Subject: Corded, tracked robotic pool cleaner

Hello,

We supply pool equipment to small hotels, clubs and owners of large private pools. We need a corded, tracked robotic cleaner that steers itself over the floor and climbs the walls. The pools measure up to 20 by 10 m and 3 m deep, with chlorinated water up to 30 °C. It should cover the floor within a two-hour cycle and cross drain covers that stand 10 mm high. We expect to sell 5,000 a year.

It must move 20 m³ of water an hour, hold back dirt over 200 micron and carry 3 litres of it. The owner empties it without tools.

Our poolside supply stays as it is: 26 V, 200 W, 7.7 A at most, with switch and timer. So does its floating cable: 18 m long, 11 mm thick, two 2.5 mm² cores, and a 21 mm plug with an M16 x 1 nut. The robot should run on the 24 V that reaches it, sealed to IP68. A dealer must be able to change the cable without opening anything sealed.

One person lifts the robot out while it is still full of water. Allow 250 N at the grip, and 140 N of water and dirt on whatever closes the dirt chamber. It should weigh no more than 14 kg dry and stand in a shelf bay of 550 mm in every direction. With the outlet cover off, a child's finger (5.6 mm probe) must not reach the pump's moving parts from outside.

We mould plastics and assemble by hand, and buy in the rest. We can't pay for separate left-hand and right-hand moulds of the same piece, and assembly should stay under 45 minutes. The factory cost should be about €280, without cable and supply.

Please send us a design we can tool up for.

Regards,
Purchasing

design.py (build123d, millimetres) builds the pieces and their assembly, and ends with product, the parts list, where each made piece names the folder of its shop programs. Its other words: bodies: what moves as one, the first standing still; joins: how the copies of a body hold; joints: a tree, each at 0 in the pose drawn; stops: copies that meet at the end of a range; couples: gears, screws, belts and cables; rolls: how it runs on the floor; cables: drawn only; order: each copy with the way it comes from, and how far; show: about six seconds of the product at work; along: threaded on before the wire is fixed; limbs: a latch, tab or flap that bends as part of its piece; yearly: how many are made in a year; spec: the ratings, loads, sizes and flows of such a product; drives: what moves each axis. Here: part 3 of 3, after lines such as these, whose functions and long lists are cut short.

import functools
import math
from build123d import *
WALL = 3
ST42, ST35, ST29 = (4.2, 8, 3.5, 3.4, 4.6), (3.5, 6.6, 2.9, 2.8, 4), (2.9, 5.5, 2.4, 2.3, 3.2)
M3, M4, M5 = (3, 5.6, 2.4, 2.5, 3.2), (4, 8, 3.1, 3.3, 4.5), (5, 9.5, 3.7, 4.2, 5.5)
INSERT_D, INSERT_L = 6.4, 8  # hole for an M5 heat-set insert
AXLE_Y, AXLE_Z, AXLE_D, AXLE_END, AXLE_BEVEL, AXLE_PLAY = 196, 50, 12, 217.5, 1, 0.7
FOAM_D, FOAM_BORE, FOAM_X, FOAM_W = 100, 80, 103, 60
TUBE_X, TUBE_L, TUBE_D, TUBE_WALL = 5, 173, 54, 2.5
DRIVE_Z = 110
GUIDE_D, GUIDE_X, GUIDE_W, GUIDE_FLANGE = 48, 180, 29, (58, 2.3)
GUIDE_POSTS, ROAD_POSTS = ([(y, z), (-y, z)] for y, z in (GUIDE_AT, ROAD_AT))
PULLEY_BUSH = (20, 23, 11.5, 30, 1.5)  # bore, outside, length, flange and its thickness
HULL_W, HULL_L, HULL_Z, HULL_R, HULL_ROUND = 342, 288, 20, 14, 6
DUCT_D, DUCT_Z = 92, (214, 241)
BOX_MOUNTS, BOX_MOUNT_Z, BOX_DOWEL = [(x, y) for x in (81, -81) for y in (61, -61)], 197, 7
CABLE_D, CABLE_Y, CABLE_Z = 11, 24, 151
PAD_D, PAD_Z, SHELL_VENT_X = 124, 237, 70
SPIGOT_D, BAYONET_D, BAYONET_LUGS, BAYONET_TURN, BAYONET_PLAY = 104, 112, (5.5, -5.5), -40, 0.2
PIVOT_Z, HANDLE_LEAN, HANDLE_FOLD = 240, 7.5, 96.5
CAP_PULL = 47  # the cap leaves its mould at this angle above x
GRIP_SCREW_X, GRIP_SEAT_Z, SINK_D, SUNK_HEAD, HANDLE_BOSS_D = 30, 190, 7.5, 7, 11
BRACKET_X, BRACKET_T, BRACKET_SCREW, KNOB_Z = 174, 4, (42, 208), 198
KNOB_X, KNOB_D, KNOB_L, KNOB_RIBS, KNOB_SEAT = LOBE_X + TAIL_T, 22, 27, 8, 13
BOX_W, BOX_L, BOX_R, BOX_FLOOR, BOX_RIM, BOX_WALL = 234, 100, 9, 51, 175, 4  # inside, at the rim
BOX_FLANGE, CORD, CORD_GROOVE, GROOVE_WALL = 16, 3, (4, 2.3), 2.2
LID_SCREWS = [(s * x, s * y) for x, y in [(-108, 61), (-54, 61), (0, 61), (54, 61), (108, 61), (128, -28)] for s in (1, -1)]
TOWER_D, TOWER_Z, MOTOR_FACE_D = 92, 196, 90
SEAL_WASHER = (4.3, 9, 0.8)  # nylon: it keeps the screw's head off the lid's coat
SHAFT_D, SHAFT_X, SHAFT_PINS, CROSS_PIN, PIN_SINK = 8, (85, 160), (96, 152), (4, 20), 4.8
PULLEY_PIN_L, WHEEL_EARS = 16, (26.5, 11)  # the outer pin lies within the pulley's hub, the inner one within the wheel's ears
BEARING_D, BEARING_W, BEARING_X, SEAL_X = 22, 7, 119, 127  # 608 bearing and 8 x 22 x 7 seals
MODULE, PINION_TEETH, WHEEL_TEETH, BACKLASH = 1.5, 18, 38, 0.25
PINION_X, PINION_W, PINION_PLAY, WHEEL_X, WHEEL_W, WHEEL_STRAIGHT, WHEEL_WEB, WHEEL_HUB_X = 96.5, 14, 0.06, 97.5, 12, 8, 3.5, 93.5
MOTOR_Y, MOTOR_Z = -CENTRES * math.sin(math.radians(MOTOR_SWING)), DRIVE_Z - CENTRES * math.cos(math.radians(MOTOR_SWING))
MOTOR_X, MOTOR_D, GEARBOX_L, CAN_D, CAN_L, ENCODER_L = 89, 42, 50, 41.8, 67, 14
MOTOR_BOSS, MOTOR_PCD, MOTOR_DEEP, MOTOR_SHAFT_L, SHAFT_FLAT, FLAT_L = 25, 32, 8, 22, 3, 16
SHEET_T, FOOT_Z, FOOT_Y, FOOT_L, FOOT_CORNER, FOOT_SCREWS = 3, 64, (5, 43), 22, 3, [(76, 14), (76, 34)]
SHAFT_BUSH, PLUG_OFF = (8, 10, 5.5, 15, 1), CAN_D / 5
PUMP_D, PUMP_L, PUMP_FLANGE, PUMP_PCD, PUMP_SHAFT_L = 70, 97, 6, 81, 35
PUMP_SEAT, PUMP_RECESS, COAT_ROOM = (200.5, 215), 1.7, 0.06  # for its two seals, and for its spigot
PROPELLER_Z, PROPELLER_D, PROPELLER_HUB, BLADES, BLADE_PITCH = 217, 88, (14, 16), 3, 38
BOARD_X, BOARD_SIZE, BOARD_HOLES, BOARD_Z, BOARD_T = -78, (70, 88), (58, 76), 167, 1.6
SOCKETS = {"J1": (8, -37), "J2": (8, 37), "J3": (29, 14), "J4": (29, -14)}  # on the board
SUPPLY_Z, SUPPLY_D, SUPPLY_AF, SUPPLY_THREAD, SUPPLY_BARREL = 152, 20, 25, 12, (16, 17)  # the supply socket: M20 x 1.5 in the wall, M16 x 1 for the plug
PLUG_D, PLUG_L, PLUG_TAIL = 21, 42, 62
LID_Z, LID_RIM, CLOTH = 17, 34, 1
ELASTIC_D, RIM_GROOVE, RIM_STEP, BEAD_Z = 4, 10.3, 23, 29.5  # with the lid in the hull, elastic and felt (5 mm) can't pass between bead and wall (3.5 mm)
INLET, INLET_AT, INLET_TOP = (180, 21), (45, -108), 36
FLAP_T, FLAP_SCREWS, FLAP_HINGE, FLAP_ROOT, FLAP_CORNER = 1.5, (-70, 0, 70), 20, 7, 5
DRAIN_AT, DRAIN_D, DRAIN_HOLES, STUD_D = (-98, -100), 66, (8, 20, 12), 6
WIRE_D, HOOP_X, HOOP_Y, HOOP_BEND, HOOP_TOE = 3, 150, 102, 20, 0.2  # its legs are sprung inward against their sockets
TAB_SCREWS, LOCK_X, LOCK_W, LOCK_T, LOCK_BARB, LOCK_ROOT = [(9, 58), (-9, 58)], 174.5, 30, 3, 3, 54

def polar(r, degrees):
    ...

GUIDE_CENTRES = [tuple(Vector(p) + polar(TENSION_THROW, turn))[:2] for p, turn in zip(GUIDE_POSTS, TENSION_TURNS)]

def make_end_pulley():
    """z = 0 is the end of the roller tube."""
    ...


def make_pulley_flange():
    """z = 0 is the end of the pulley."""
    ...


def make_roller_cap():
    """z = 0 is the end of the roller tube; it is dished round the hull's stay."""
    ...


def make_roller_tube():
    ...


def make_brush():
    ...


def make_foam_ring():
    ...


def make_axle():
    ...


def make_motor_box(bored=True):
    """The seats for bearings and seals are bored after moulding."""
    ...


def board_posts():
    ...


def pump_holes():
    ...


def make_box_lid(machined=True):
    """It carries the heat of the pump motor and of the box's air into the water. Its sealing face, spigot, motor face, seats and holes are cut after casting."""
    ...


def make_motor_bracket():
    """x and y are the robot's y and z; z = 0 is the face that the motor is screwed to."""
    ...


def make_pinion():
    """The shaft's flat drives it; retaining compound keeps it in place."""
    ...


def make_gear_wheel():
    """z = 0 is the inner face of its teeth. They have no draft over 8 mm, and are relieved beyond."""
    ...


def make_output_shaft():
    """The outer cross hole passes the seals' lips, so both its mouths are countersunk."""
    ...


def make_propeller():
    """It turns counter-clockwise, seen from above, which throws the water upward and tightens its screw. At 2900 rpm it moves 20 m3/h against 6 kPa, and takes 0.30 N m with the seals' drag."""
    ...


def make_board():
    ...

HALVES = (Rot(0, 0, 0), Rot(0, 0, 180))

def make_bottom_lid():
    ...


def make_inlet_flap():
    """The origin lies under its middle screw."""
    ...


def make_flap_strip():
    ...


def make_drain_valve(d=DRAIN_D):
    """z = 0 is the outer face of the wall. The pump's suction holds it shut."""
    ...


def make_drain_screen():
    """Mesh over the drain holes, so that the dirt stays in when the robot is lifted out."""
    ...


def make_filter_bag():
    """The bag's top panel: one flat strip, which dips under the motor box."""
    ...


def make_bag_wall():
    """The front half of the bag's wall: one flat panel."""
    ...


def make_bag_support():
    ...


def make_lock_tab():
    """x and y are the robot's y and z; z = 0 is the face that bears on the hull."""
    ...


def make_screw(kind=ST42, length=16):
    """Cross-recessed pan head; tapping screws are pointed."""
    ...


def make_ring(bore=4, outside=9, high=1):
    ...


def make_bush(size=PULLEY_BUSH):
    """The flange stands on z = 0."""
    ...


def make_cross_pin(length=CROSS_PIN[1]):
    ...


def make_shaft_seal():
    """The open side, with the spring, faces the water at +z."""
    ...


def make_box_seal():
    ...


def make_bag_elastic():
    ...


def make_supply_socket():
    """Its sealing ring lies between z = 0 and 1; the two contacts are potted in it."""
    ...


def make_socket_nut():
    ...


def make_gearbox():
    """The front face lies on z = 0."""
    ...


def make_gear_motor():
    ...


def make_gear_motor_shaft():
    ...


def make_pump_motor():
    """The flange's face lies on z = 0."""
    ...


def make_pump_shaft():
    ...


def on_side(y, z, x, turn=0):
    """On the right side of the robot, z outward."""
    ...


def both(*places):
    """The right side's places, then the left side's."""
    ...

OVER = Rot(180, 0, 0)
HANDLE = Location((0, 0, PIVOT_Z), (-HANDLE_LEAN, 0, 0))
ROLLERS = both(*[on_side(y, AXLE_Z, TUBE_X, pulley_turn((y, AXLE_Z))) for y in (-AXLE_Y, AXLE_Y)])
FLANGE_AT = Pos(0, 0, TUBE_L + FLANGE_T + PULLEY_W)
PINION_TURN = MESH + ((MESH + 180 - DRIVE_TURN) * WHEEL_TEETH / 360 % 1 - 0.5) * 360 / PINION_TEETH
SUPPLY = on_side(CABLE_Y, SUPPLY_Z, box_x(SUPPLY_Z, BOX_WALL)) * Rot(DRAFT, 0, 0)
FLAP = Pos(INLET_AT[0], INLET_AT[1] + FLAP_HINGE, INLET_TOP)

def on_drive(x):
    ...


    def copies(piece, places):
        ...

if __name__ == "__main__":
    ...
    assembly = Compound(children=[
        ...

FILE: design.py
        *copies(make_axle(), [on_side(y, AXLE_Z, 0) for y in (-AXLE_Y, AXLE_Y)]),  # Axle
        *copies(make_roller_tube(), ROLLERS),  # Roller tube
        *copies(make_brush(), ROLLERS),  # Brush
        *copies(make_foam_ring(), [at * Pos(0, 0, FOAM_X - TUBE_X) for at in ROLLERS]),  # Foam ring
        *copies(make_roller_cap(), ROLLERS),  # Roller cap
        *copies(make_end_pulley(), [at * Pos(0, 0, TUBE_L) for at in ROLLERS]),  # End pulley
        *copies(make_pulley_flange(), [at * FLANGE_AT for at in ROLLERS]),  # Pulley flange

        Location() * make_motor_box(),  # Motor box-1
        Location() * make_box_lid(),  # Box lid-1
        Pos(0, 0, BOX_RIM - CORD_GROOVE[1] / 2) * make_box_seal(),  # Box seal-1
        *copies(make_ring(*SEAL_WASHER), [Pos(*p, BOX_RIM + BOX_WALL) for p in LID_SCREWS]),  # Lid washer
        *copies(make_screw(ST42, 16), [Pos(*p, BOX_RIM + BOX_WALL + SEAL_WASHER[2]) for p in LID_SCREWS]),  # Lid screw
        *copies(make_screw(ST42, 25), [Pos(*p, BOX_RIM - CORD_GROOVE[1] - BOX_WALL) * OVER for p in BOX_MOUNTS]),  # Deck screw
        SUPPLY * make_supply_socket(),  # Supply socket-1
        SUPPLY * make_ring(SUPPLY_D + 0.2, SUPPLY_AF, 1),  # Socket seal-1
        SUPPLY * Pos(0, 0, -BOX_WALL) * make_socket_nut(),  # Socket nut-1
        *copies(make_ring(12.6, BEARING_D, BEARING_W), both(on_drive(BEARING_X))),  # Bearing outer ring
        *copies(make_ring(SHAFT_D, 12.5, BEARING_W), both(on_drive(BEARING_X))),  # Bearing inner ring
        *copies(make_shaft_seal(), both(on_drive(SEAL_X), on_drive(SEAL_X + BEARING_W)) + [Pos(0, 0, PUMP_SEAT[0] + k * BEARING_W) for k in (0, 1)]),  # Shaft seal
        *copies(make_output_shaft(), both(on_drive(SHAFT_X[0]))),  # Output shaft
        *copies(make_cross_pin(), both(on_drive(SHAFT_PINS[0]) * Location((-CROSS_PIN[1] / 2, 0, 0), (0, 90, 0)))),  # Cross pin
        *copies(make_cross_pin(PULLEY_PIN_L), both(on_drive(SHAFT_PINS[1]) * Location((-PULLEY_PIN_L / 2, 0, 0), (0, 90, 0)))),  # Pulley pin
        *copies(make_gear_wheel(), both(on_drive(WHEEL_X))),  # Gear wheel
        *copies(make_motor_bracket(), both(on_side(0, 0, MOTOR_X))),  # Motor bracket
        *copies(make_bush(SHAFT_BUSH), both(on_drive(MOTOR_X + SHEET_T))),  # Shaft bush
        *copies(make_screw(ST42, 13), both(*[Pos(*p, FOOT_Z + SHEET_T) for p in FOOT_SCREWS])),  # Foot screw
        *copies(make_gearbox(), both(on_side(MOTOR_Y, MOTOR_Z, MOTOR_X, 180))),  # Gearbox
        *copies(make_gear_motor(), both(on_side(MOTOR_Y, MOTOR_Z, MOTOR_X, 180))),  # Gear motor
        *copies(make_gear_motor_shaft(), both(on_side(MOTOR_Y, MOTOR_Z, MOTOR_X, PINION_TURN))),  # Gear motor shaft
        *copies(make_pinion(), both(on_side(MOTOR_Y, MOTOR_Z, PINION_X, PINION_TURN))),  # Pinion
        *copies(make_screw(M4, 10), both(*[on_side(MOTOR_Y, MOTOR_Z, MOTOR_X + SHEET_T) * Pos(polar(MOTOR_PCD / 2, 45 + 90 * k)) for k in range(4)])),  # Motor screw
        Pos(0, 0, TOWER_Z) * make_pump_motor(),  # Pump motor-1
        Pos(0, 0, TOWER_Z) * make_pump_shaft(),  # Pump shaft-1
        *copies(make_screw(M4, 12), [Pos(p.X, p.Y, TOWER_Z - PUMP_FLANGE) * OVER for p in pump_holes()]),  # Pump screw
        Pos(0, 0, PROPELLER_Z) * make_propeller(),  # Propeller-1
        Pos(0, 0, PROPELLER_Z + PROPELLER_HUB[1]) * make_screw(M3, 8),  # Propeller screw-1
        Pos(BOARD_X, 0, BOARD_Z) * OVER * make_board(),  # Control board-1
        *copies(make_screw(M3, 6), [Pos(*p, BOARD_Z - BOARD_T) * OVER for p in board_posts()]),  # Board screw

        Location() * make_bottom_lid(),  # Bottom lid-1
        Location() * make_filter_bag(),  # Filter bag-1
        *copies(make_bag_wall(), HALVES),  # Bag wall
        Pos(0, 0, BEAD_Z - 0.15 - ELASTIC_D / 2) * make_bag_elastic(),  # Bag elastic-1
        *copies(make_bag_support(), both(Pos(0, -HOOP_Y, HULL_Z))),  # Bag support
        *copies(make_inlet_flap(), both(FLAP)),  # Inlet flap
        *copies(make_flap_strip(), both(FLAP * Pos(0, 0, FLAP_T))),  # Flap strip
        *copies(make_screw(ST35, 16), both(*[FLAP * Pos(x, 0, FLAP_T + WALL) for x in FLAP_SCREWS])),  # Flap screw
        *copies(make_drain_valve(), both(Pos(*DRAIN_AT, LID_Z))),  # Drain valve
        *copies(make_drain_screen(), both(Pos(*DRAIN_AT, HULL_Z))),  # Drain screen
        *copies(make_lock_tab(), both(on_side(0, 0, LOCK_X))),  # Lock tab
        *copies(make_screw(ST29, 9.5), both(*[on_side(*p, LOCK_X + LOCK_T) for p in TAB_SCREWS])),  # Tab screw
    ])


# ---------------------------------------------------------------- product

def made(folder, material, finish, **more):
    return {"folder": folder, "material": material, "finish": finish, **more}


def stainless(name):
    return {"bought": name, "material": "stainless steel 316", "finish": "stainless steel"}


def each(name, *numbers):
    return [f"{name}-{n}" for n in numbers]


def put(names, way=None, travel=40):
    return {"put": [names] if isinstance(names, str) else names, **({"from": list(way), "travel": travel} if way else {})}


BLUE, BLACK, WHITE = "#3b9cf2 plastic", "#15171a plastic", "#e9ecec plastic"
GEAR_MOTOR = "planetary gear motor 42 mm, 24 V, 110 rpm, 2.7 N m, encoder"
PUMP_MOTOR = "permanent-magnet DC motor 70 mm, 24 V, 110 W, 2900 rpm, 0.33 N m, 316 shaft with a ceramic-coated land for the seals"
SOCKET_NAME = "keyed two-pole bulkhead socket M20 x 1.5, potted, 15 A, nylon, IP68"
UP, DOWN = (0, 0, 1), (0, 0, -1)
HANDS = (("right", 1, 0), ("left", -1, 1))  # name, the sign of x, number
ROLLER_NAMES = ["front right roller", "rear right roller", "rear left roller", "front left roller"]
WHEEL_NAMES = ["rear guide wheel", "front guide wheel", "rear road wheel", "front road wheel"]
ROLLER_PIECES = ["Roller tube", "Brush", "Foam ring", "Roller cap", "End pulley", "Pulley flange"]
GEAR_RATIO, DRIVE_RPM = WHEEL_TEETH / PINION_TEETH, 45
DRIVE_TORQUE, DRIVE_PEAK = 2.7, 3.5  # after the 38 : 18 stage: 0.9 A and 100 N on the gearbox's shaft, which bears 120 N; the peak is that of the 1.03 A current limit


def bush(size, material, grams):
    return {"bought": "flanged plain bush {} x {} x {}, flange {}, plastic".format(*size), "material": material, "finish": "dark grey plastic", "grams": grams}


pieces = {
    "Hull": made("hull", "ABS", BLACK),
    "Shell": made("shell", "ASA", BLUE),
    "Skirt half": made("skirt_half", "PP", "#b9c2c8 translucent plastic"),
    "Skirt joiner": made("skirt_joiner", "PP", "#b9c2c8 translucent plastic"),
    "Outlet grille": made("outlet_grille", "ASA", BLACK),
    "Trim float": made("trim_float", "foam", "white foam"),
    "Handle frame": made("handle_frame", "PA6-GF30", BLACK),
    "Grip cover": made("grip_cover", "ASA", BLACK),
    "Handle cap": made("handle_cap", "ASA", BLUE),
    "Handle panel": made("handle_panel", "ASA", BLACK),
    "Handle float": made("handle_float", "foam", "white foam"),
    "Handle bracket": made("handle_bracket", "PP-GF30", BLACK),
    "Pivot pin": made("pivot_pin", "stainless steel 316", "stainless steel"),
    "Knob": made("knob", "ASA", BLUE),
    "Side cover": made("side_cover", "ASA", "#1d2022 plastic"),
    "Side frame": made("side_frame", "PP-GF30", WHITE),
    "Track": made("track", "TPU", "#b4b6ae rubber"),
    "Tension pin": made("tension_pin", "PP-GF30", BLACK),
    "Guide wheel": made("guide_wheel", "acetal (POM)", WHITE),
    "Drive pulley": made("drive_pulley", "acetal (POM)", WHITE),
    "Axle": made("axle", "stainless steel 316", "stainless steel"),
    "Roller tube": made("roller_tube", "ABS", WHITE),
    "Brush": made("brush", "TPE", "#8f93ab rubber"),
    "Foam ring": made("foam_ring", "foam", "#555b59 foam"),  # PVA sponge, which soaks full and gives no lift
    "Roller cap": made("roller_cap", "acetal (POM)", WHITE),
    "End pulley": made("end_pulley", "acetal (POM)", WHITE),
    "Pulley flange": made("pulley_flange", "acetal (POM)", WHITE),
    "Motor box": made("motor_box", "PP-GF30", BLACK),
    "Box lid": made("box_lid", "aluminium A356", "black paint"),  # low in copper; after machining it is e-coated all over, the seat of the seals too, and then powder-coated
    "Motor bracket": made("motor_bracket", "galvanised steel DX51D", "zinc steel"),
    "Output shaft": made("output_shaft", "stainless steel 316", "stainless steel"),
    "Pinion": made("pinion", "sintered steel", "blackened steel"),
    "Gear wheel": made("gear_wheel", "acetal (POM)", WHITE),
    "Propeller": made("propeller", "PP-GF30", BLACK),
    "Control board": made("control_board", "FR4", "green"),
    "Bottom lid": made("bottom_lid", "ABS", BLACK),
    "Filter bag": made("filter_bag", "felt", "white felt"),  # 180 micron polyester; the allowances of its seams are left off
    "Bag wall": made("bag_wall", "felt", "white felt"),
    "Bag support": made("bag_support", "stainless steel 316", "stainless steel", flexible=True),
    "Inlet flap": made("inlet_flap", "rubber EPDM", "black rubber"),
    "Flap strip": made("flap_strip", "ABS", BLACK),
    "Drain valve": made("drain_valve", "rubber EPDM", "black rubber"),
    "Side valve": made("side_valve", "rubber EPDM", "black rubber"),
    "Drain screen": made("drain_screen", "fabric", "white fabric"),  # 180 micron polyester mesh

    "Lock tab": made("lock_tab", "acetal (POM)", BLACK),
    "Cable clamp": made("cable_clamp", "PP-GF30", BLACK),

    "Gearbox": {"bought": GEAR_MOTOR, "material": "steel and zinc", "finish": "steel", "grams": 350,
                "threads": [{"male": False, "d": 4, "pitch": 0.7, "from": list(p := polar(MOTOR_PCD / 2, 45 + 90 * k)), "to": [p.X, p.Y, -MOTOR_DEEP]} for k in range(4)]},
    "Gear motor": {"bought": GEAR_MOTOR, "material": "zinc steel", "finish": "grey zinc steel", "grams": 352},
    "Gear motor shaft": {"bought": GEAR_MOTOR, "material": "steel C45", "finish": "steel", "grams": 11.8},
    "Pump motor": {"bought": PUMP_MOTOR, "material": "zinc steel", "finish": "black paint", "grams": 1600},
    "Pump shaft": {"bought": PUMP_MOTOR, "material": "stainless steel 316", "finish": "stainless steel", "grams": 14,
                   "threads": [{"male": False, "d": 3, "pitch": 0.5, "from": [0, 0, PUMP_SHAFT_L], "to": [0, 0, PUMP_SHAFT_L - 8]}]},
    "Bearing outer ring": {"bought": "BEARING 608"},
    "Bearing inner ring": {"bought": "BEARING 608"},
    "Shaft seal": {"bought": "rotary shaft seal 8 x 22 x 7, type A, FKM, 316 stainless spring, 1 bar", "material": "rubber FKM", "finish": "black rubber", "grams": 5.1},  # each pair is packed with waterproof grease
    "Box seal": {"bought": "O-ring 210 x 3, NBR 70", "material": "rubber NBR", "finish": "black rubber", "grams": 6},
    "Supply socket": {"bought": SOCKET_NAME, "material": "pa6", "finish": "black plastic", "grams": 14,
                      "threads": [{"male": True, "d": SUPPLY_D, "pitch": 1.5, "from": [0, 0, 1], "to": [0, 0, -SUPPLY_THREAD]}, {"male": True, "d": SUPPLY_BARREL[0], "pitch": 1, "from": [0, 0, 6], "to": [0, 0, SUPPLY_BARREL[1]]}]},
    "Socket seal": {"bought": SOCKET_NAME, "material": "rubber NBR", "finish": "black rubber", "grams": 0.5},
    "Socket nut": {"bought": SOCKET_NAME, "material": "pa6", "finish": "black plastic", "grams": 2, "threads": [{"male": False, "d": SUPPLY_D, "pitch": 1.5, "from": [0, 0, 0], "to": [0, 0, -6]}]},
    "Supply plug": {"bought": "keyed two-pole plug with an M16 x 1 nut, 15 A, IP68, moulded on 18 m of floating cable 11 mm, 2 x 2.5 mm2", "material": "TPU rubber", "finish": "#2f7fe0 rubber", "grams": 18,
                    "threads": [{"male": False, "d": SUPPLY_BARREL[0], "pitch": 1, "from": [0, 0, 7], "to": [0, 0, SUPPLY_BARREL[1]]}]},
    "Track cord": {"bought": "polyester tension cord 0.6 mm, 24 turns, 3 kN together", "material": "polyester cord", "finish": "white fabric", "grams": 10},
    "Bag elastic": {"bought": "elastic cord 4 mm, chlorine-proof, sewn into a loop of 950 mm", "material": "rubber EPDM", "finish": "white rubber", "grams": 13},
    "Pulley bush": bush(PULLEY_BUSH, "filled PBT with solid lubricant", 2.4), "Shaft bush": bush(SHAFT_BUSH, "filled pa6 with solid lubricant", 0.4),  # the wet ones don't swell
    "Insert": {"bought": "heat-set insert M5 x 8 for a 6.4 mm hole", "material": "brass", "finish": "brass", "grams": 1.1, "threads": [{"male": False, "d": 5, "pitch": 0.8, "from": [0, 0, 0], "to": [0, 0, -INSERT_L]}]},
    "Lid washer": {"bought": "NYLON M4"},
    "Cross pin": stainless("ISO2338 4x20"), "Pulley pin": stainless("ISO2338 4x16"), "Pivot clip": stainless("DIN6799 6"), "Wave washer": {**stainless("wave spring washer 8.4 x 16, three waves, 60 N at 0.5 mm, A4"), "grams": 0.3}, "Float washer": {**stainless("penny washer 4.3 x 24 x 1.2, A4"), "grams": 4},
    "Side screw": stainless("ISO7045 M5x50"), "Post screw": stainless("ISO7045 M5x12"), "Bracket screw": stainless("ISO7045 M5x12"), "Knob screw": stainless("ISO4017 M5x30"),
    "Motor screw": stainless("ISO7045 M4x10"), "Propeller screw": stainless("ISO7045 M3x8"), "Pump screw": stainless("ISO7045 M4x12"), "Board screw": stainless("ISO7045 M3x6"),  # these four go in with thread locker
    "Shell screw": stainless("TAPPING 4.2x38"), "Deck screw": stainless("TAPPING 4.2x25"), "Lid screw": stainless("TAPPING 4.2x16"), "Foot screw": stainless("TAPPING 4.2x13"), "Clamp screw": stainless("TAPPING 3.5x13"),
    "Skirt screw": stainless("TAPPING 3.5x32"), "Grip screw": stainless("TAPPING 3.5x16"), "Flap screw": stainless("TAPPING 3.5x16"), "Joiner screw": stainless("TAPPING 3.5x9.5"), "Tab screw": stainless("TAPPING 2.9x9.5"),
    "Arm screw": {**stainless("countersunk tapping screw ISO 7050 ST3.5 x 19, A4"), "grams": 1.2, "threads": [{"male": True, "d": ST35[0], "pitch": -1.3, "from": [0, 0, -2], "to": [0, 0, -19]}]},
}

bodies = {"frame": ["Hull-1"], "propeller": ["Pump shaft-1", "Propeller-1", "Propeller screw-1"],
          "handle": ["Handle frame-1", "Grip cover-1", *[f"Handle {piece}-{n}" for piece in ("cap", "panel", "float") for n in (1, 2)], *each("Arm screw", 1, 2, 3, 4), *each("Grip screw", 1, 2)]}
joints = [{"name": "propeller", "type": "hinge", "on": "frame", "moves": "propeller", "at": [0, 0, PROPELLER_Z], "axis": UP},
          {"name": "handle", "type": "hinge", "on": "frame", "moves": "handle", "at": [0, 0, PIVOT_Z], "axis": [1, 0, 0], "range": [HANDLE_LEAN - HANDLE_FOLD, HANDLE_LEAN + HANDLE_FOLD],
           "holds_by": ["Wave washer-1", "Handle frame-1"], "after": {"right knob": 360, "left knob": 360}}]  # the knobs lock its lean; with them slack, light friction holds it in air, and its floats raise it in water
drives = [{"joint": "propeller", "by": ["Pump motor-1", "Pump shaft-1"], "rated": 0.33, "peak": 0.42, "speed": 2900 * 6}]
couples, joins = [], [["Outlet grille-1", "Shell-1", "snap"], *[[seal, "Box lid-1", "press"] for seal in each("Shaft seal", 5, 6)], *[[half, "Supply plug-1", "clamp"] for half in each("Cable clamp", 1, 2)],
                      ["Bag wall-1", "Bag wall-2", "sew"], *[[wall, other, "sew"] for wall in each("Bag wall", 1, 2) for other in ("Filter bag-1", "Bag elastic-1")], ["Bag elastic-1", "Bottom lid-1", "snap"]]


def wheel(name, copies, x, y, z):
    bodies[name] = copies
    joints.append({"name": name, "type": "hinge", "on": "frame", "moves": name, "at": [x, y, z], "axis": [1, 0, 0]})


for hand, s, k in HANDS:
    n, track, pulley = k + 1, f"{hand} track", f"Drive pulley-{k + 1}"
    pins, seals, bushes = [f"Cross pin-{n}", f"Pulley pin-{n}"], each("Shaft seal", 2 * n - 1, 2 * n), each("Pulley bush", 2 * n - 1, 2 * n)
    wheel(track, [pulley, f"Output shaft-{n}", f"Gear wheel-{n}", f"Bearing inner ring-{n}", *pins], s * BEARING_X, 0, DRIVE_Z)
    wheel(f"{hand} motor", [f"Gear motor shaft-{n}", f"Pinion-{n}"], s * MOTOR_X, s * MOTOR_Y, MOTOR_Z)
    couples.append({"follows": f"{hand} motor", "drive": track, "ratio": -GEAR_RATIO, "between": [f"Pinion-{n}", f"Gear wheel-{n}"]})
    drives.append({"joint": track, "by": [f"Gearbox-{n}", f"Gear motor shaft-{n}"], "rated": DRIVE_TORQUE, "peak": DRIVE_PEAK, "speed": 6 * DRIVE_RPM})
    bodies[f"{hand} knob"] = [f"Knob-{n}", f"Knob screw-{n}"]
    joints.append({"name": f"{hand} knob", "type": "screw", "on": "frame", "moves": f"{hand} knob", "at": [s * KNOB_X, 0, KNOB_Z], "axis": [s, 0, 0], "pitch": 0.8, "range": [0, 12 * 360], "comes_out": True})
    for i, (y, z) in enumerate(GUIDE_CENTRES + ROAD_POSTS):
        name, copy = f"{hand} {WHEEL_NAMES[i ^ k]}", f"Guide wheel-{4 * k + i + 1}"
        wheel(name, [copy], s * (GUIDE_X + GUIDE_W / 2), s * y, z)
        couples.append({"follows": name, "drive": track, "between": [copy, pulley], "belt": f"Track-{n}", **({"crossed": True} if z > AXLE_Z else {})})
    for i, y in ((2 * k + 1, -AXLE_Y), (2 * k + 2, AXLE_Y)):
        tube, brush, foam, cap, end, flange = (f"{piece}-{i}" for piece in ROLLER_PIECES)
        wheel(ROLLER_NAMES[i - 1], [tube, brush, foam, cap, end, flange], s * FOAM_X, s * y, AXLE_Z)
        couples.append({"follows": ROLLER_NAMES[i - 1], "drive": track, "between": [end, pulley], "belt": f"Track-{n}"})
        joins += [[cap, tube, "press"], [end, tube, "press"], [flange, end, "press"], [brush, tube, "press"], [foam, brush, "press"]]
    joins += [*[[pin, f"Output shaft-{n}", "press"] for pin in pins], [f"Bearing inner ring-{n}", f"Output shaft-{n}", "press"], *[[copy, "Motor box-1", "press"] for copy in [*seals, f"Bearing outer ring-{n}"]],
              [f"Pinion-{n}", f"Gear motor shaft-{n}", "glue"], [f"Shaft bush-{n}", f"Motor bracket-{n}", "press"], [bushes[0], "Hull-1", "press"], [bushes[1], f"Side frame-{n}", "press"],
              [f"Knob screw-{n}", f"Knob-{n}", "press"], [f"Pivot clip-{n}", f"Pivot pin-{n}", "snap"], [f"Bag support-{n}", "Bottom lid-1", "clamp"], [f"Drain screen-{n}", "Bottom lid-1", "glue"], [f"Drain valve-{n}", "Bottom lid-1", "snap"],
              [f"Track-{n}", f"Track cord-{n}", "overmould"], *[[valve, "Hull-1", "snap"] for valve in each("Side valve", 2 * n - 1, 2 * n)], *[[insert, "Hull-1", "press"] for insert in each("Insert", *range(9 * k + 1, 9 * k + 10))]]

motor_unit = [put("Motor box-1"), put(["Supply socket-1", "Socket seal-1"], (1, 0, 0)), put("Socket nut-1", (-1, 0, 0), 20)]
for hand, s, k in HANDS:  # a sleeve in the empty seat backs the bearing's inner ring as the shaft is pressed in; the greased seals then go on over the shaft's cone
    n, out = k + 1, (s, 0, 0)
    motor_unit += [put([f"Bearing outer ring-{n}", f"Bearing inner ring-{n}"], out),
                   {"group": f"{hand} shaft", "steps": [put(f"Output shaft-{n}"), put(f"Cross pin-{n}", UP, 20), put(f"Gear wheel-{n}", out, 80)]},
                   {"put": [f"@{hand} shaft"], "path": [[-50 * s, 0, 0], [0, 0, 130]]}, put(f"Shaft seal-{2 * n - 1}", out), put(f"Shaft seal-{2 * n}", out), put(f"Pulley pin-{n}", DOWN, 20)]
for hand, s, k in HANDS:
    n, out = k + 1, (s, 0, 0)
    motor_unit += [{"group": f"{hand} gear motor", "steps": [put(f"Motor bracket-{n}"), put(f"Shaft bush-{n}", out), put([f"Gearbox-{n}", f"Gear motor-{n}", f"Gear motor shaft-{n}"], (-s, 0, 0)),
                                                              put(each("Motor screw", *range(4 * k + 1, 4 * k + 5)), out), put(f"Pinion-{n}", out)]},
                   {"put": [f"@{hand} gear motor"], "path": [[-20 * s, 0, 0], [0, 0, 130]]}, put(each("Foot screw", 2 * n - 1, 2 * n), UP, 130)]
motor_unit += [put("Box seal-1", UP),
               {"group": "pump", "steps": [put("Box lid-1"), put("Shaft seal-5", UP), put("Shaft seal-6", UP), put(["Pump motor-1", "Pump shaft-1"], DOWN, 80), put(each("Pump screw", 1, 2, 3, 4), DOWN, 120),
                                           put("Control board-1", DOWN, 80), put(each("Board screw", 1, 2, 3, 4), DOWN), put("Propeller-1", UP), put("Propeller screw-1", UP)]},
               put("@pump", UP, 100), put(each("Lid washer", *range(1, 13)), UP), put(each("Lid screw", *range(1, 13)), UP)]


def leaning(x, z):
    """A direction in the handle's plane."""
    return tuple((HANDLE * Pos(x, 0, z)).position - HANDLE.position)


handle = [put("Handle frame-1"), put("Grip cover-1", leaning(0, 1)), put(each("Grip screw", 1, 2), leaning(0, -1))]
for hand, s, k in HANDS:
    n, slant = k + 1, leaning(s * polar(1, CAP_PULL).X, polar(1, CAP_PULL).Y)
    handle += [put(f"Wave washer-{n}", (-s, 0, 0)), put(f"Handle bracket-{n}", (-s, 0, 0)), put(f"Pivot pin-{n}", (-s, 0, 0)), put(f"Pivot clip-{n}", DOWN, 20), put(f"Handle float-{n}", slant, 90), put(f"Handle cap-{n}", slant, 90),
               put(f"Handle panel-{n}", (s, 0, 0)), put(each("Arm screw", 2 * n - 1, 2 * n), (-s, 0, 0), 65)]

order = [put("Hull-1")]
for hand, s, k in HANDS:
    order += [put([*each("Insert", *range(9 * k + 1, 9 * k + 10)), f"Pulley bush-{2 * k + 1}", *each("Side valve", 2 * k + 1, 2 * k + 2)], (s, 0, 0)), put(f"Lock tab-{k + 1}", (s, 0, 0)), put(each("Tab screw", 2 * k + 1, 2 * k + 2), (s, 0, 0))]
order += [{"group": "motor unit", "steps": motor_unit}, put("@motor unit", DOWN, 240), put(each("Deck screw", 1, 2, 3, 4), DOWN, 180),
          put("Drive pulley-1", (1, 0, 0), 60), put("Drive pulley-2", (-1, 0, 0), 60)]
order.append(put(each("Axle", 1, 2), (1, 0, 0), 260))  # through the hull's stays
for i, name in enumerate(ROLLER_NAMES, 1):
    out, inward = ((1, 0, 0), (-1, 0, 0))[::1 if i < 3 else -1]
    order += [{"group": name, "steps": [put(f"Roller tube-{i}"), put(f"End pulley-{i}", out), put(f"Brush-{i}", inward, 190), put(f"Foam ring-{i}", inward, 190), put(f"Roller cap-{i}", inward), put(f"Pulley flange-{i}", out)]},
              put(f"@{name}", out, 230)]
for hand, s, k in HANDS:  # the track goes on slack; once the frame carries the axles, the guide wheels take it up
    n, out = k + 1, (s, 0, 0)
    order += [put(each("Guide wheel", 4 * k + 3, 4 * k + 4), out, 60), {"group": f"{hand} track", "steps": [put(f"Track cord-{n}"), put(f"Track-{n}", out)]}, put(f"@{hand} track", out, 60),
              {"group": f"{hand} frame", "steps": [put(f"Side frame-{n}"), put(f"Pulley bush-{2 * n}", (-s, 0, 0))]},
              put(f"@{hand} frame", out, 60), put(each("Side screw", 4 * k + 3, 4 * k + 4), out, 60), put(each("Guide wheel", 4 * k + 1, 4 * k + 2), UP, 70), put(each("Tension pin", 2 * n - 1, 2 * n), out, 60)]
order += [{"group": "cable", "steps": [put("Supply plug-1"), put("Cable clamp-1", UP), put("Cable clamp-2", DOWN), put("Clamp screw-1", UP), put("Clamp screw-2", DOWN)]},
          put("@cable", tuple(SUPPLY.z_axis.direction), 100), put(each("Clamp screw", 3, 4), (1, 0, 0))]
for hand, s, k in HANDS:
    order += [put(f"Side cover-{k + 1}", (s, 0, 0), 60), put(each("Side screw", 4 * k + 1, 4 * k + 2) + each("Post screw", 2 * k + 1, 2 * k + 2), (s, 0, 0), 60)]
order += [{"group": "shell", "steps": [put("Shell-1"), put(each("Skirt half", 1, 2), DOWN), put(each("Skirt screw", *range(1, 9)), DOWN), put(each("Skirt joiner", 1, 2), DOWN), put(each("Joiner screw", 1, 2, 3, 4), DOWN)]},
          put("@shell", UP, 110), put(each("Trim float", 1, 2), DOWN, 220), put(each("Float washer", 1, 2, 3, 4), DOWN, 190), put(each("Shell screw", 1, 2, 3, 4), DOWN, 200),
          {**put("Outlet grille-1", UP), "turn": {"at": [0, 0, PAD_Z], "axis": UP, "angle": BAYONET_TURN}},
          {"group": "handle", "steps": handle}, put("@handle", UP, 90)]
for hand, s, k in HANDS:
    order += [put(each("Bracket screw", 2 * k + 1, 2 * k + 2), (s, 0, 0)), {"group": f"{hand} knob", "steps": [put(f"Knob-{k + 1}"), put(f"Knob screw-{k + 1}", (s, 0, 0))]}, put(f"@{hand} knob", (s, 0, 0))]
order += [{"group": "filter", "steps": [put("Bottom lid-1"), put(each("Drain screen", 1, 2), UP), put(each("Drain valve", 1, 2), DOWN), put(each("Inlet flap", 1, 2), UP), put(each("Flap strip", 1, 2), UP), put(each("Flap screw", *range(1, 7)), UP),
                                        put(each("Bag support", 1, 2), UP),
                                        {"group": "bag", "steps": [put("Filter bag-1"), put("Bag wall-1", (0, -1, 0), 150), put("Bag wall-2", (0, 1, 0), 150), put("Bag elastic-1", DOWN)]}, put("@bag", UP, 160)]},
          put("@filter", DOWN, 170)]


def lead(d, finish, *points):
    return {"d": d, "finish": finish, "through": [["frame", list(at), list(way)] for at, way in points]}


def socket(name, across=0):
    """Where a lead ends on the board."""
    x, y = SOCKETS[name]
    return (BOARD_X + x + across, -y, BOARD_Z - BOARD_T), UP


# One rail: 24 V at the robot, 7.6 A at most (5.5 + 2 x 1.03 + 0.035). The isolated poolside supply (26 V, 200 W, 7.7 A) carries the switch, timer and overload cut-out, and cuts all drives; it is left out.
# The floating cable (18 m, 2 x 2.5 mm2; only its first half metre is drawn) is held by the clamp on the hull and plugs into the box's socket, whose two leads end at the XT30 plug J1 and a 10 A fuse.
# On the board the rail feeds a 5 V regulator (gate driver) and from that 3.3 V (controller, inertial sensor, encoders; 35 mA).
# Pump motor, 5 A at work and 5.5 A rated: transistor Q1 with a shunt, by which the controller holds it under 5.5 A (7 A as it starts, before the tracks do) and tells that the robot is out of the water; two 1 mm2 leads from J2.
# Gear motors, 0.9 A at the tracks' rated torque: H-bridges U4 and U5, limited to 1.03 A; one six-way lead each, with the encoder, from J3 (right) and J4 (left).
# At that torque each takes 21 W, gives 13 W and loses 8 W, which the box's air carries to the wet lid and walls: about 70 C on the can in a pool of 28 C.
# The leads let the lid rise 70 mm, for fingers to reach the plugs; the right motor's lead has a loop for that.
PLUG_X, PLUG_Z = MOTOR_X - GEARBOX_L - CAN_L - ENCODER_L - 4.5, MOTOR_Z + PLUG_OFF
cables = [lead(CABLE_D, "#2f7fe0 rubber", ((SUPPLY * Pos(0, 0, PLUG_TAIL)).position, (1, 0, 0.03)), ((215, CABLE_Y - 2, CABLE_Z + 1), (1, -0.08, -0.03)), ((285, 14, 132), (1, -0.1, -0.6)),
               ((345, 10, 74), (1, 0, -0.95)), ((400, 10, 32), (1, 0, -0.6)), ((490, 10, CABLE_D / 2), (1, 0, 0))),
          *[lead(3.4, colour, ((SUPPLY * Pos(0, 2.7 * s, -SUPPLY_THREAD)).position, (-1, 0, 0)), ((30, 42, 134 + 2 * s), (-1, 0, 0)), ((-45, 41, 134 + 2 * s), (-1, 0, 0)), socket("J1", 2 * s)) for s, colour in ((1, "red rubber"), (-1, "black rubber"))],
          *[lead(2.4, colour, ((-25, -24.5, 126 + 3 * s), (-1, -0.5, 0)), ((-55, -37, 134 + 3 * s), (-1, 0, 0.6)), socket("J2", 2 * s)) for s, colour in ((1, "red rubber"), (-1, "black rubber"))],
          lead(4, "grey rubber", ((PLUG_X, MOTOR_Y, PLUG_Z), (-1, 0, 0)), ((-70, -24, 108), UP), ((-70, -24, 123), UP), ((-68, -7, 140), (0, 1, 0)), ((-64, 10, 123), DOWN),
               ((-60, -7, 106), (0, -1, 0)), ((-56, -24, 123), UP), ((-49, -14, 158), UP), socket("J3")),
          lead(4, "grey rubber", ((-PLUG_X, -MOTOR_Y, PLUG_Z), (1, 0, 0)), ((63, 28, 102), UP), ((42, 40, 122), (-1, 0.15, 0)), ((-15, 42, 122), (-1, 0, 0)), ((-49, 16, 146), (0, -0.3, 1)), socket("J4"))]

product = {
    "name": "Tracked robotic pool cleaner",
    "yearly": 5000,
    "pieces": pieces, "bodies": bodies, "joins": joins, "joints": joints, "couples": couples, "drives": drives, "cables": cables, "order": order,
    "stops": [{"joint": "handle", "at": HANDLE_LEAN + way * HANDLE_FOLD, "between": ["Handle frame-1", f"Skirt half-{n}"]} for way, n in ((1, 1), (-1, 2))],
    "rolls": {"along": [0, -1, 0], "wheels": [[name, f"Foam ring-{i}"] for i, name in enumerate(ROLLER_NAMES, 1)], "driven_by": "front right roller"},
    # The pump's suction lifts the flaps, and a thumb opens each latch; all four shut by their own spring
    "limbs": [{"name": f"{end} inlet", "of": f"Inlet flap-{n}", "box": [[-100, -40, -1], [100, -FLAP_ROOT, 3]], "at": [0, s * (FLAP.position.Y - FLAP_ROOT), INLET_TOP + FLAP_T], "axis": [-s, 0, 0], "range": [0, 45]}
              for end, n, s in (("front", 1, 1), ("rear", 2, -1))]
             + [{"name": f"{hand} latch", "of": f"Lock tab-{k + 1}", "box": [[-LOCK_W, 0, -2 * LOCK_T], [LOCK_W, LOCK_ROOT, 2 * LOCK_T]], "at": [s * (LOCK_X + LOCK_T / 2), 0, LOCK_ROOT], "axis": [0, -s, 0], "range": [0, 5.6]}
                for hand, s, k in HANDS],
    "show": [{"move": {"right knob": 360, "left knob": 360}, "seconds": 0.4},
             {"move": {"propeller": 1440, "front inlet": 35, "rear inlet": 35, "handle": 25}, "seconds": 1},
             {"move": {"propeller": 5760, "right track": 540, "left track": 540, "handle": -60}, "seconds": 2.2, "steady": True},
             {"move": {"propeller": 10080, "right track": 0, "left track": 0, "handle": 60}, "seconds": 2.2, "steady": True},
             {"move": {"propeller": 10800, "front inlet": 0, "rear inlet": 0, "handle": 0}, "seconds": 0.8},
             {"move": {"right knob": 0, "left knob": 0}, "seconds": 0.4}],
    "spec": {"grams": 12500, "size": [459, 492, 483], "volts": 24, "watts": 200, "ip": 68,
             "flows": [{"of": "water", "bar": 0.1, "in": [s * INLET_AT[0], s * INLET_AT[1], HULL_Z], "out": [70, 5, DUCT_Z[0] - 8], "open": {f"{end} inlet": 45}, "bore": 15} for end, s in (("front", 1), ("rear", -1))],  # up to the ribs round the duct
             "loads": [{"on": "Handle frame-1", "newtons": 250, "way": UP, "at": list((HANDLE * Pos(0, 0, GRIP_SEAT_Z - 5)).position)},  # lifted out full of water
                       {"on": "Bottom lid-1", "newtons": 140, "way": DOWN}, *[{"joint": f"{hand} track", "newton_metres": DRIVE_PEAK} for hand, s, k in HANDS]]},
}
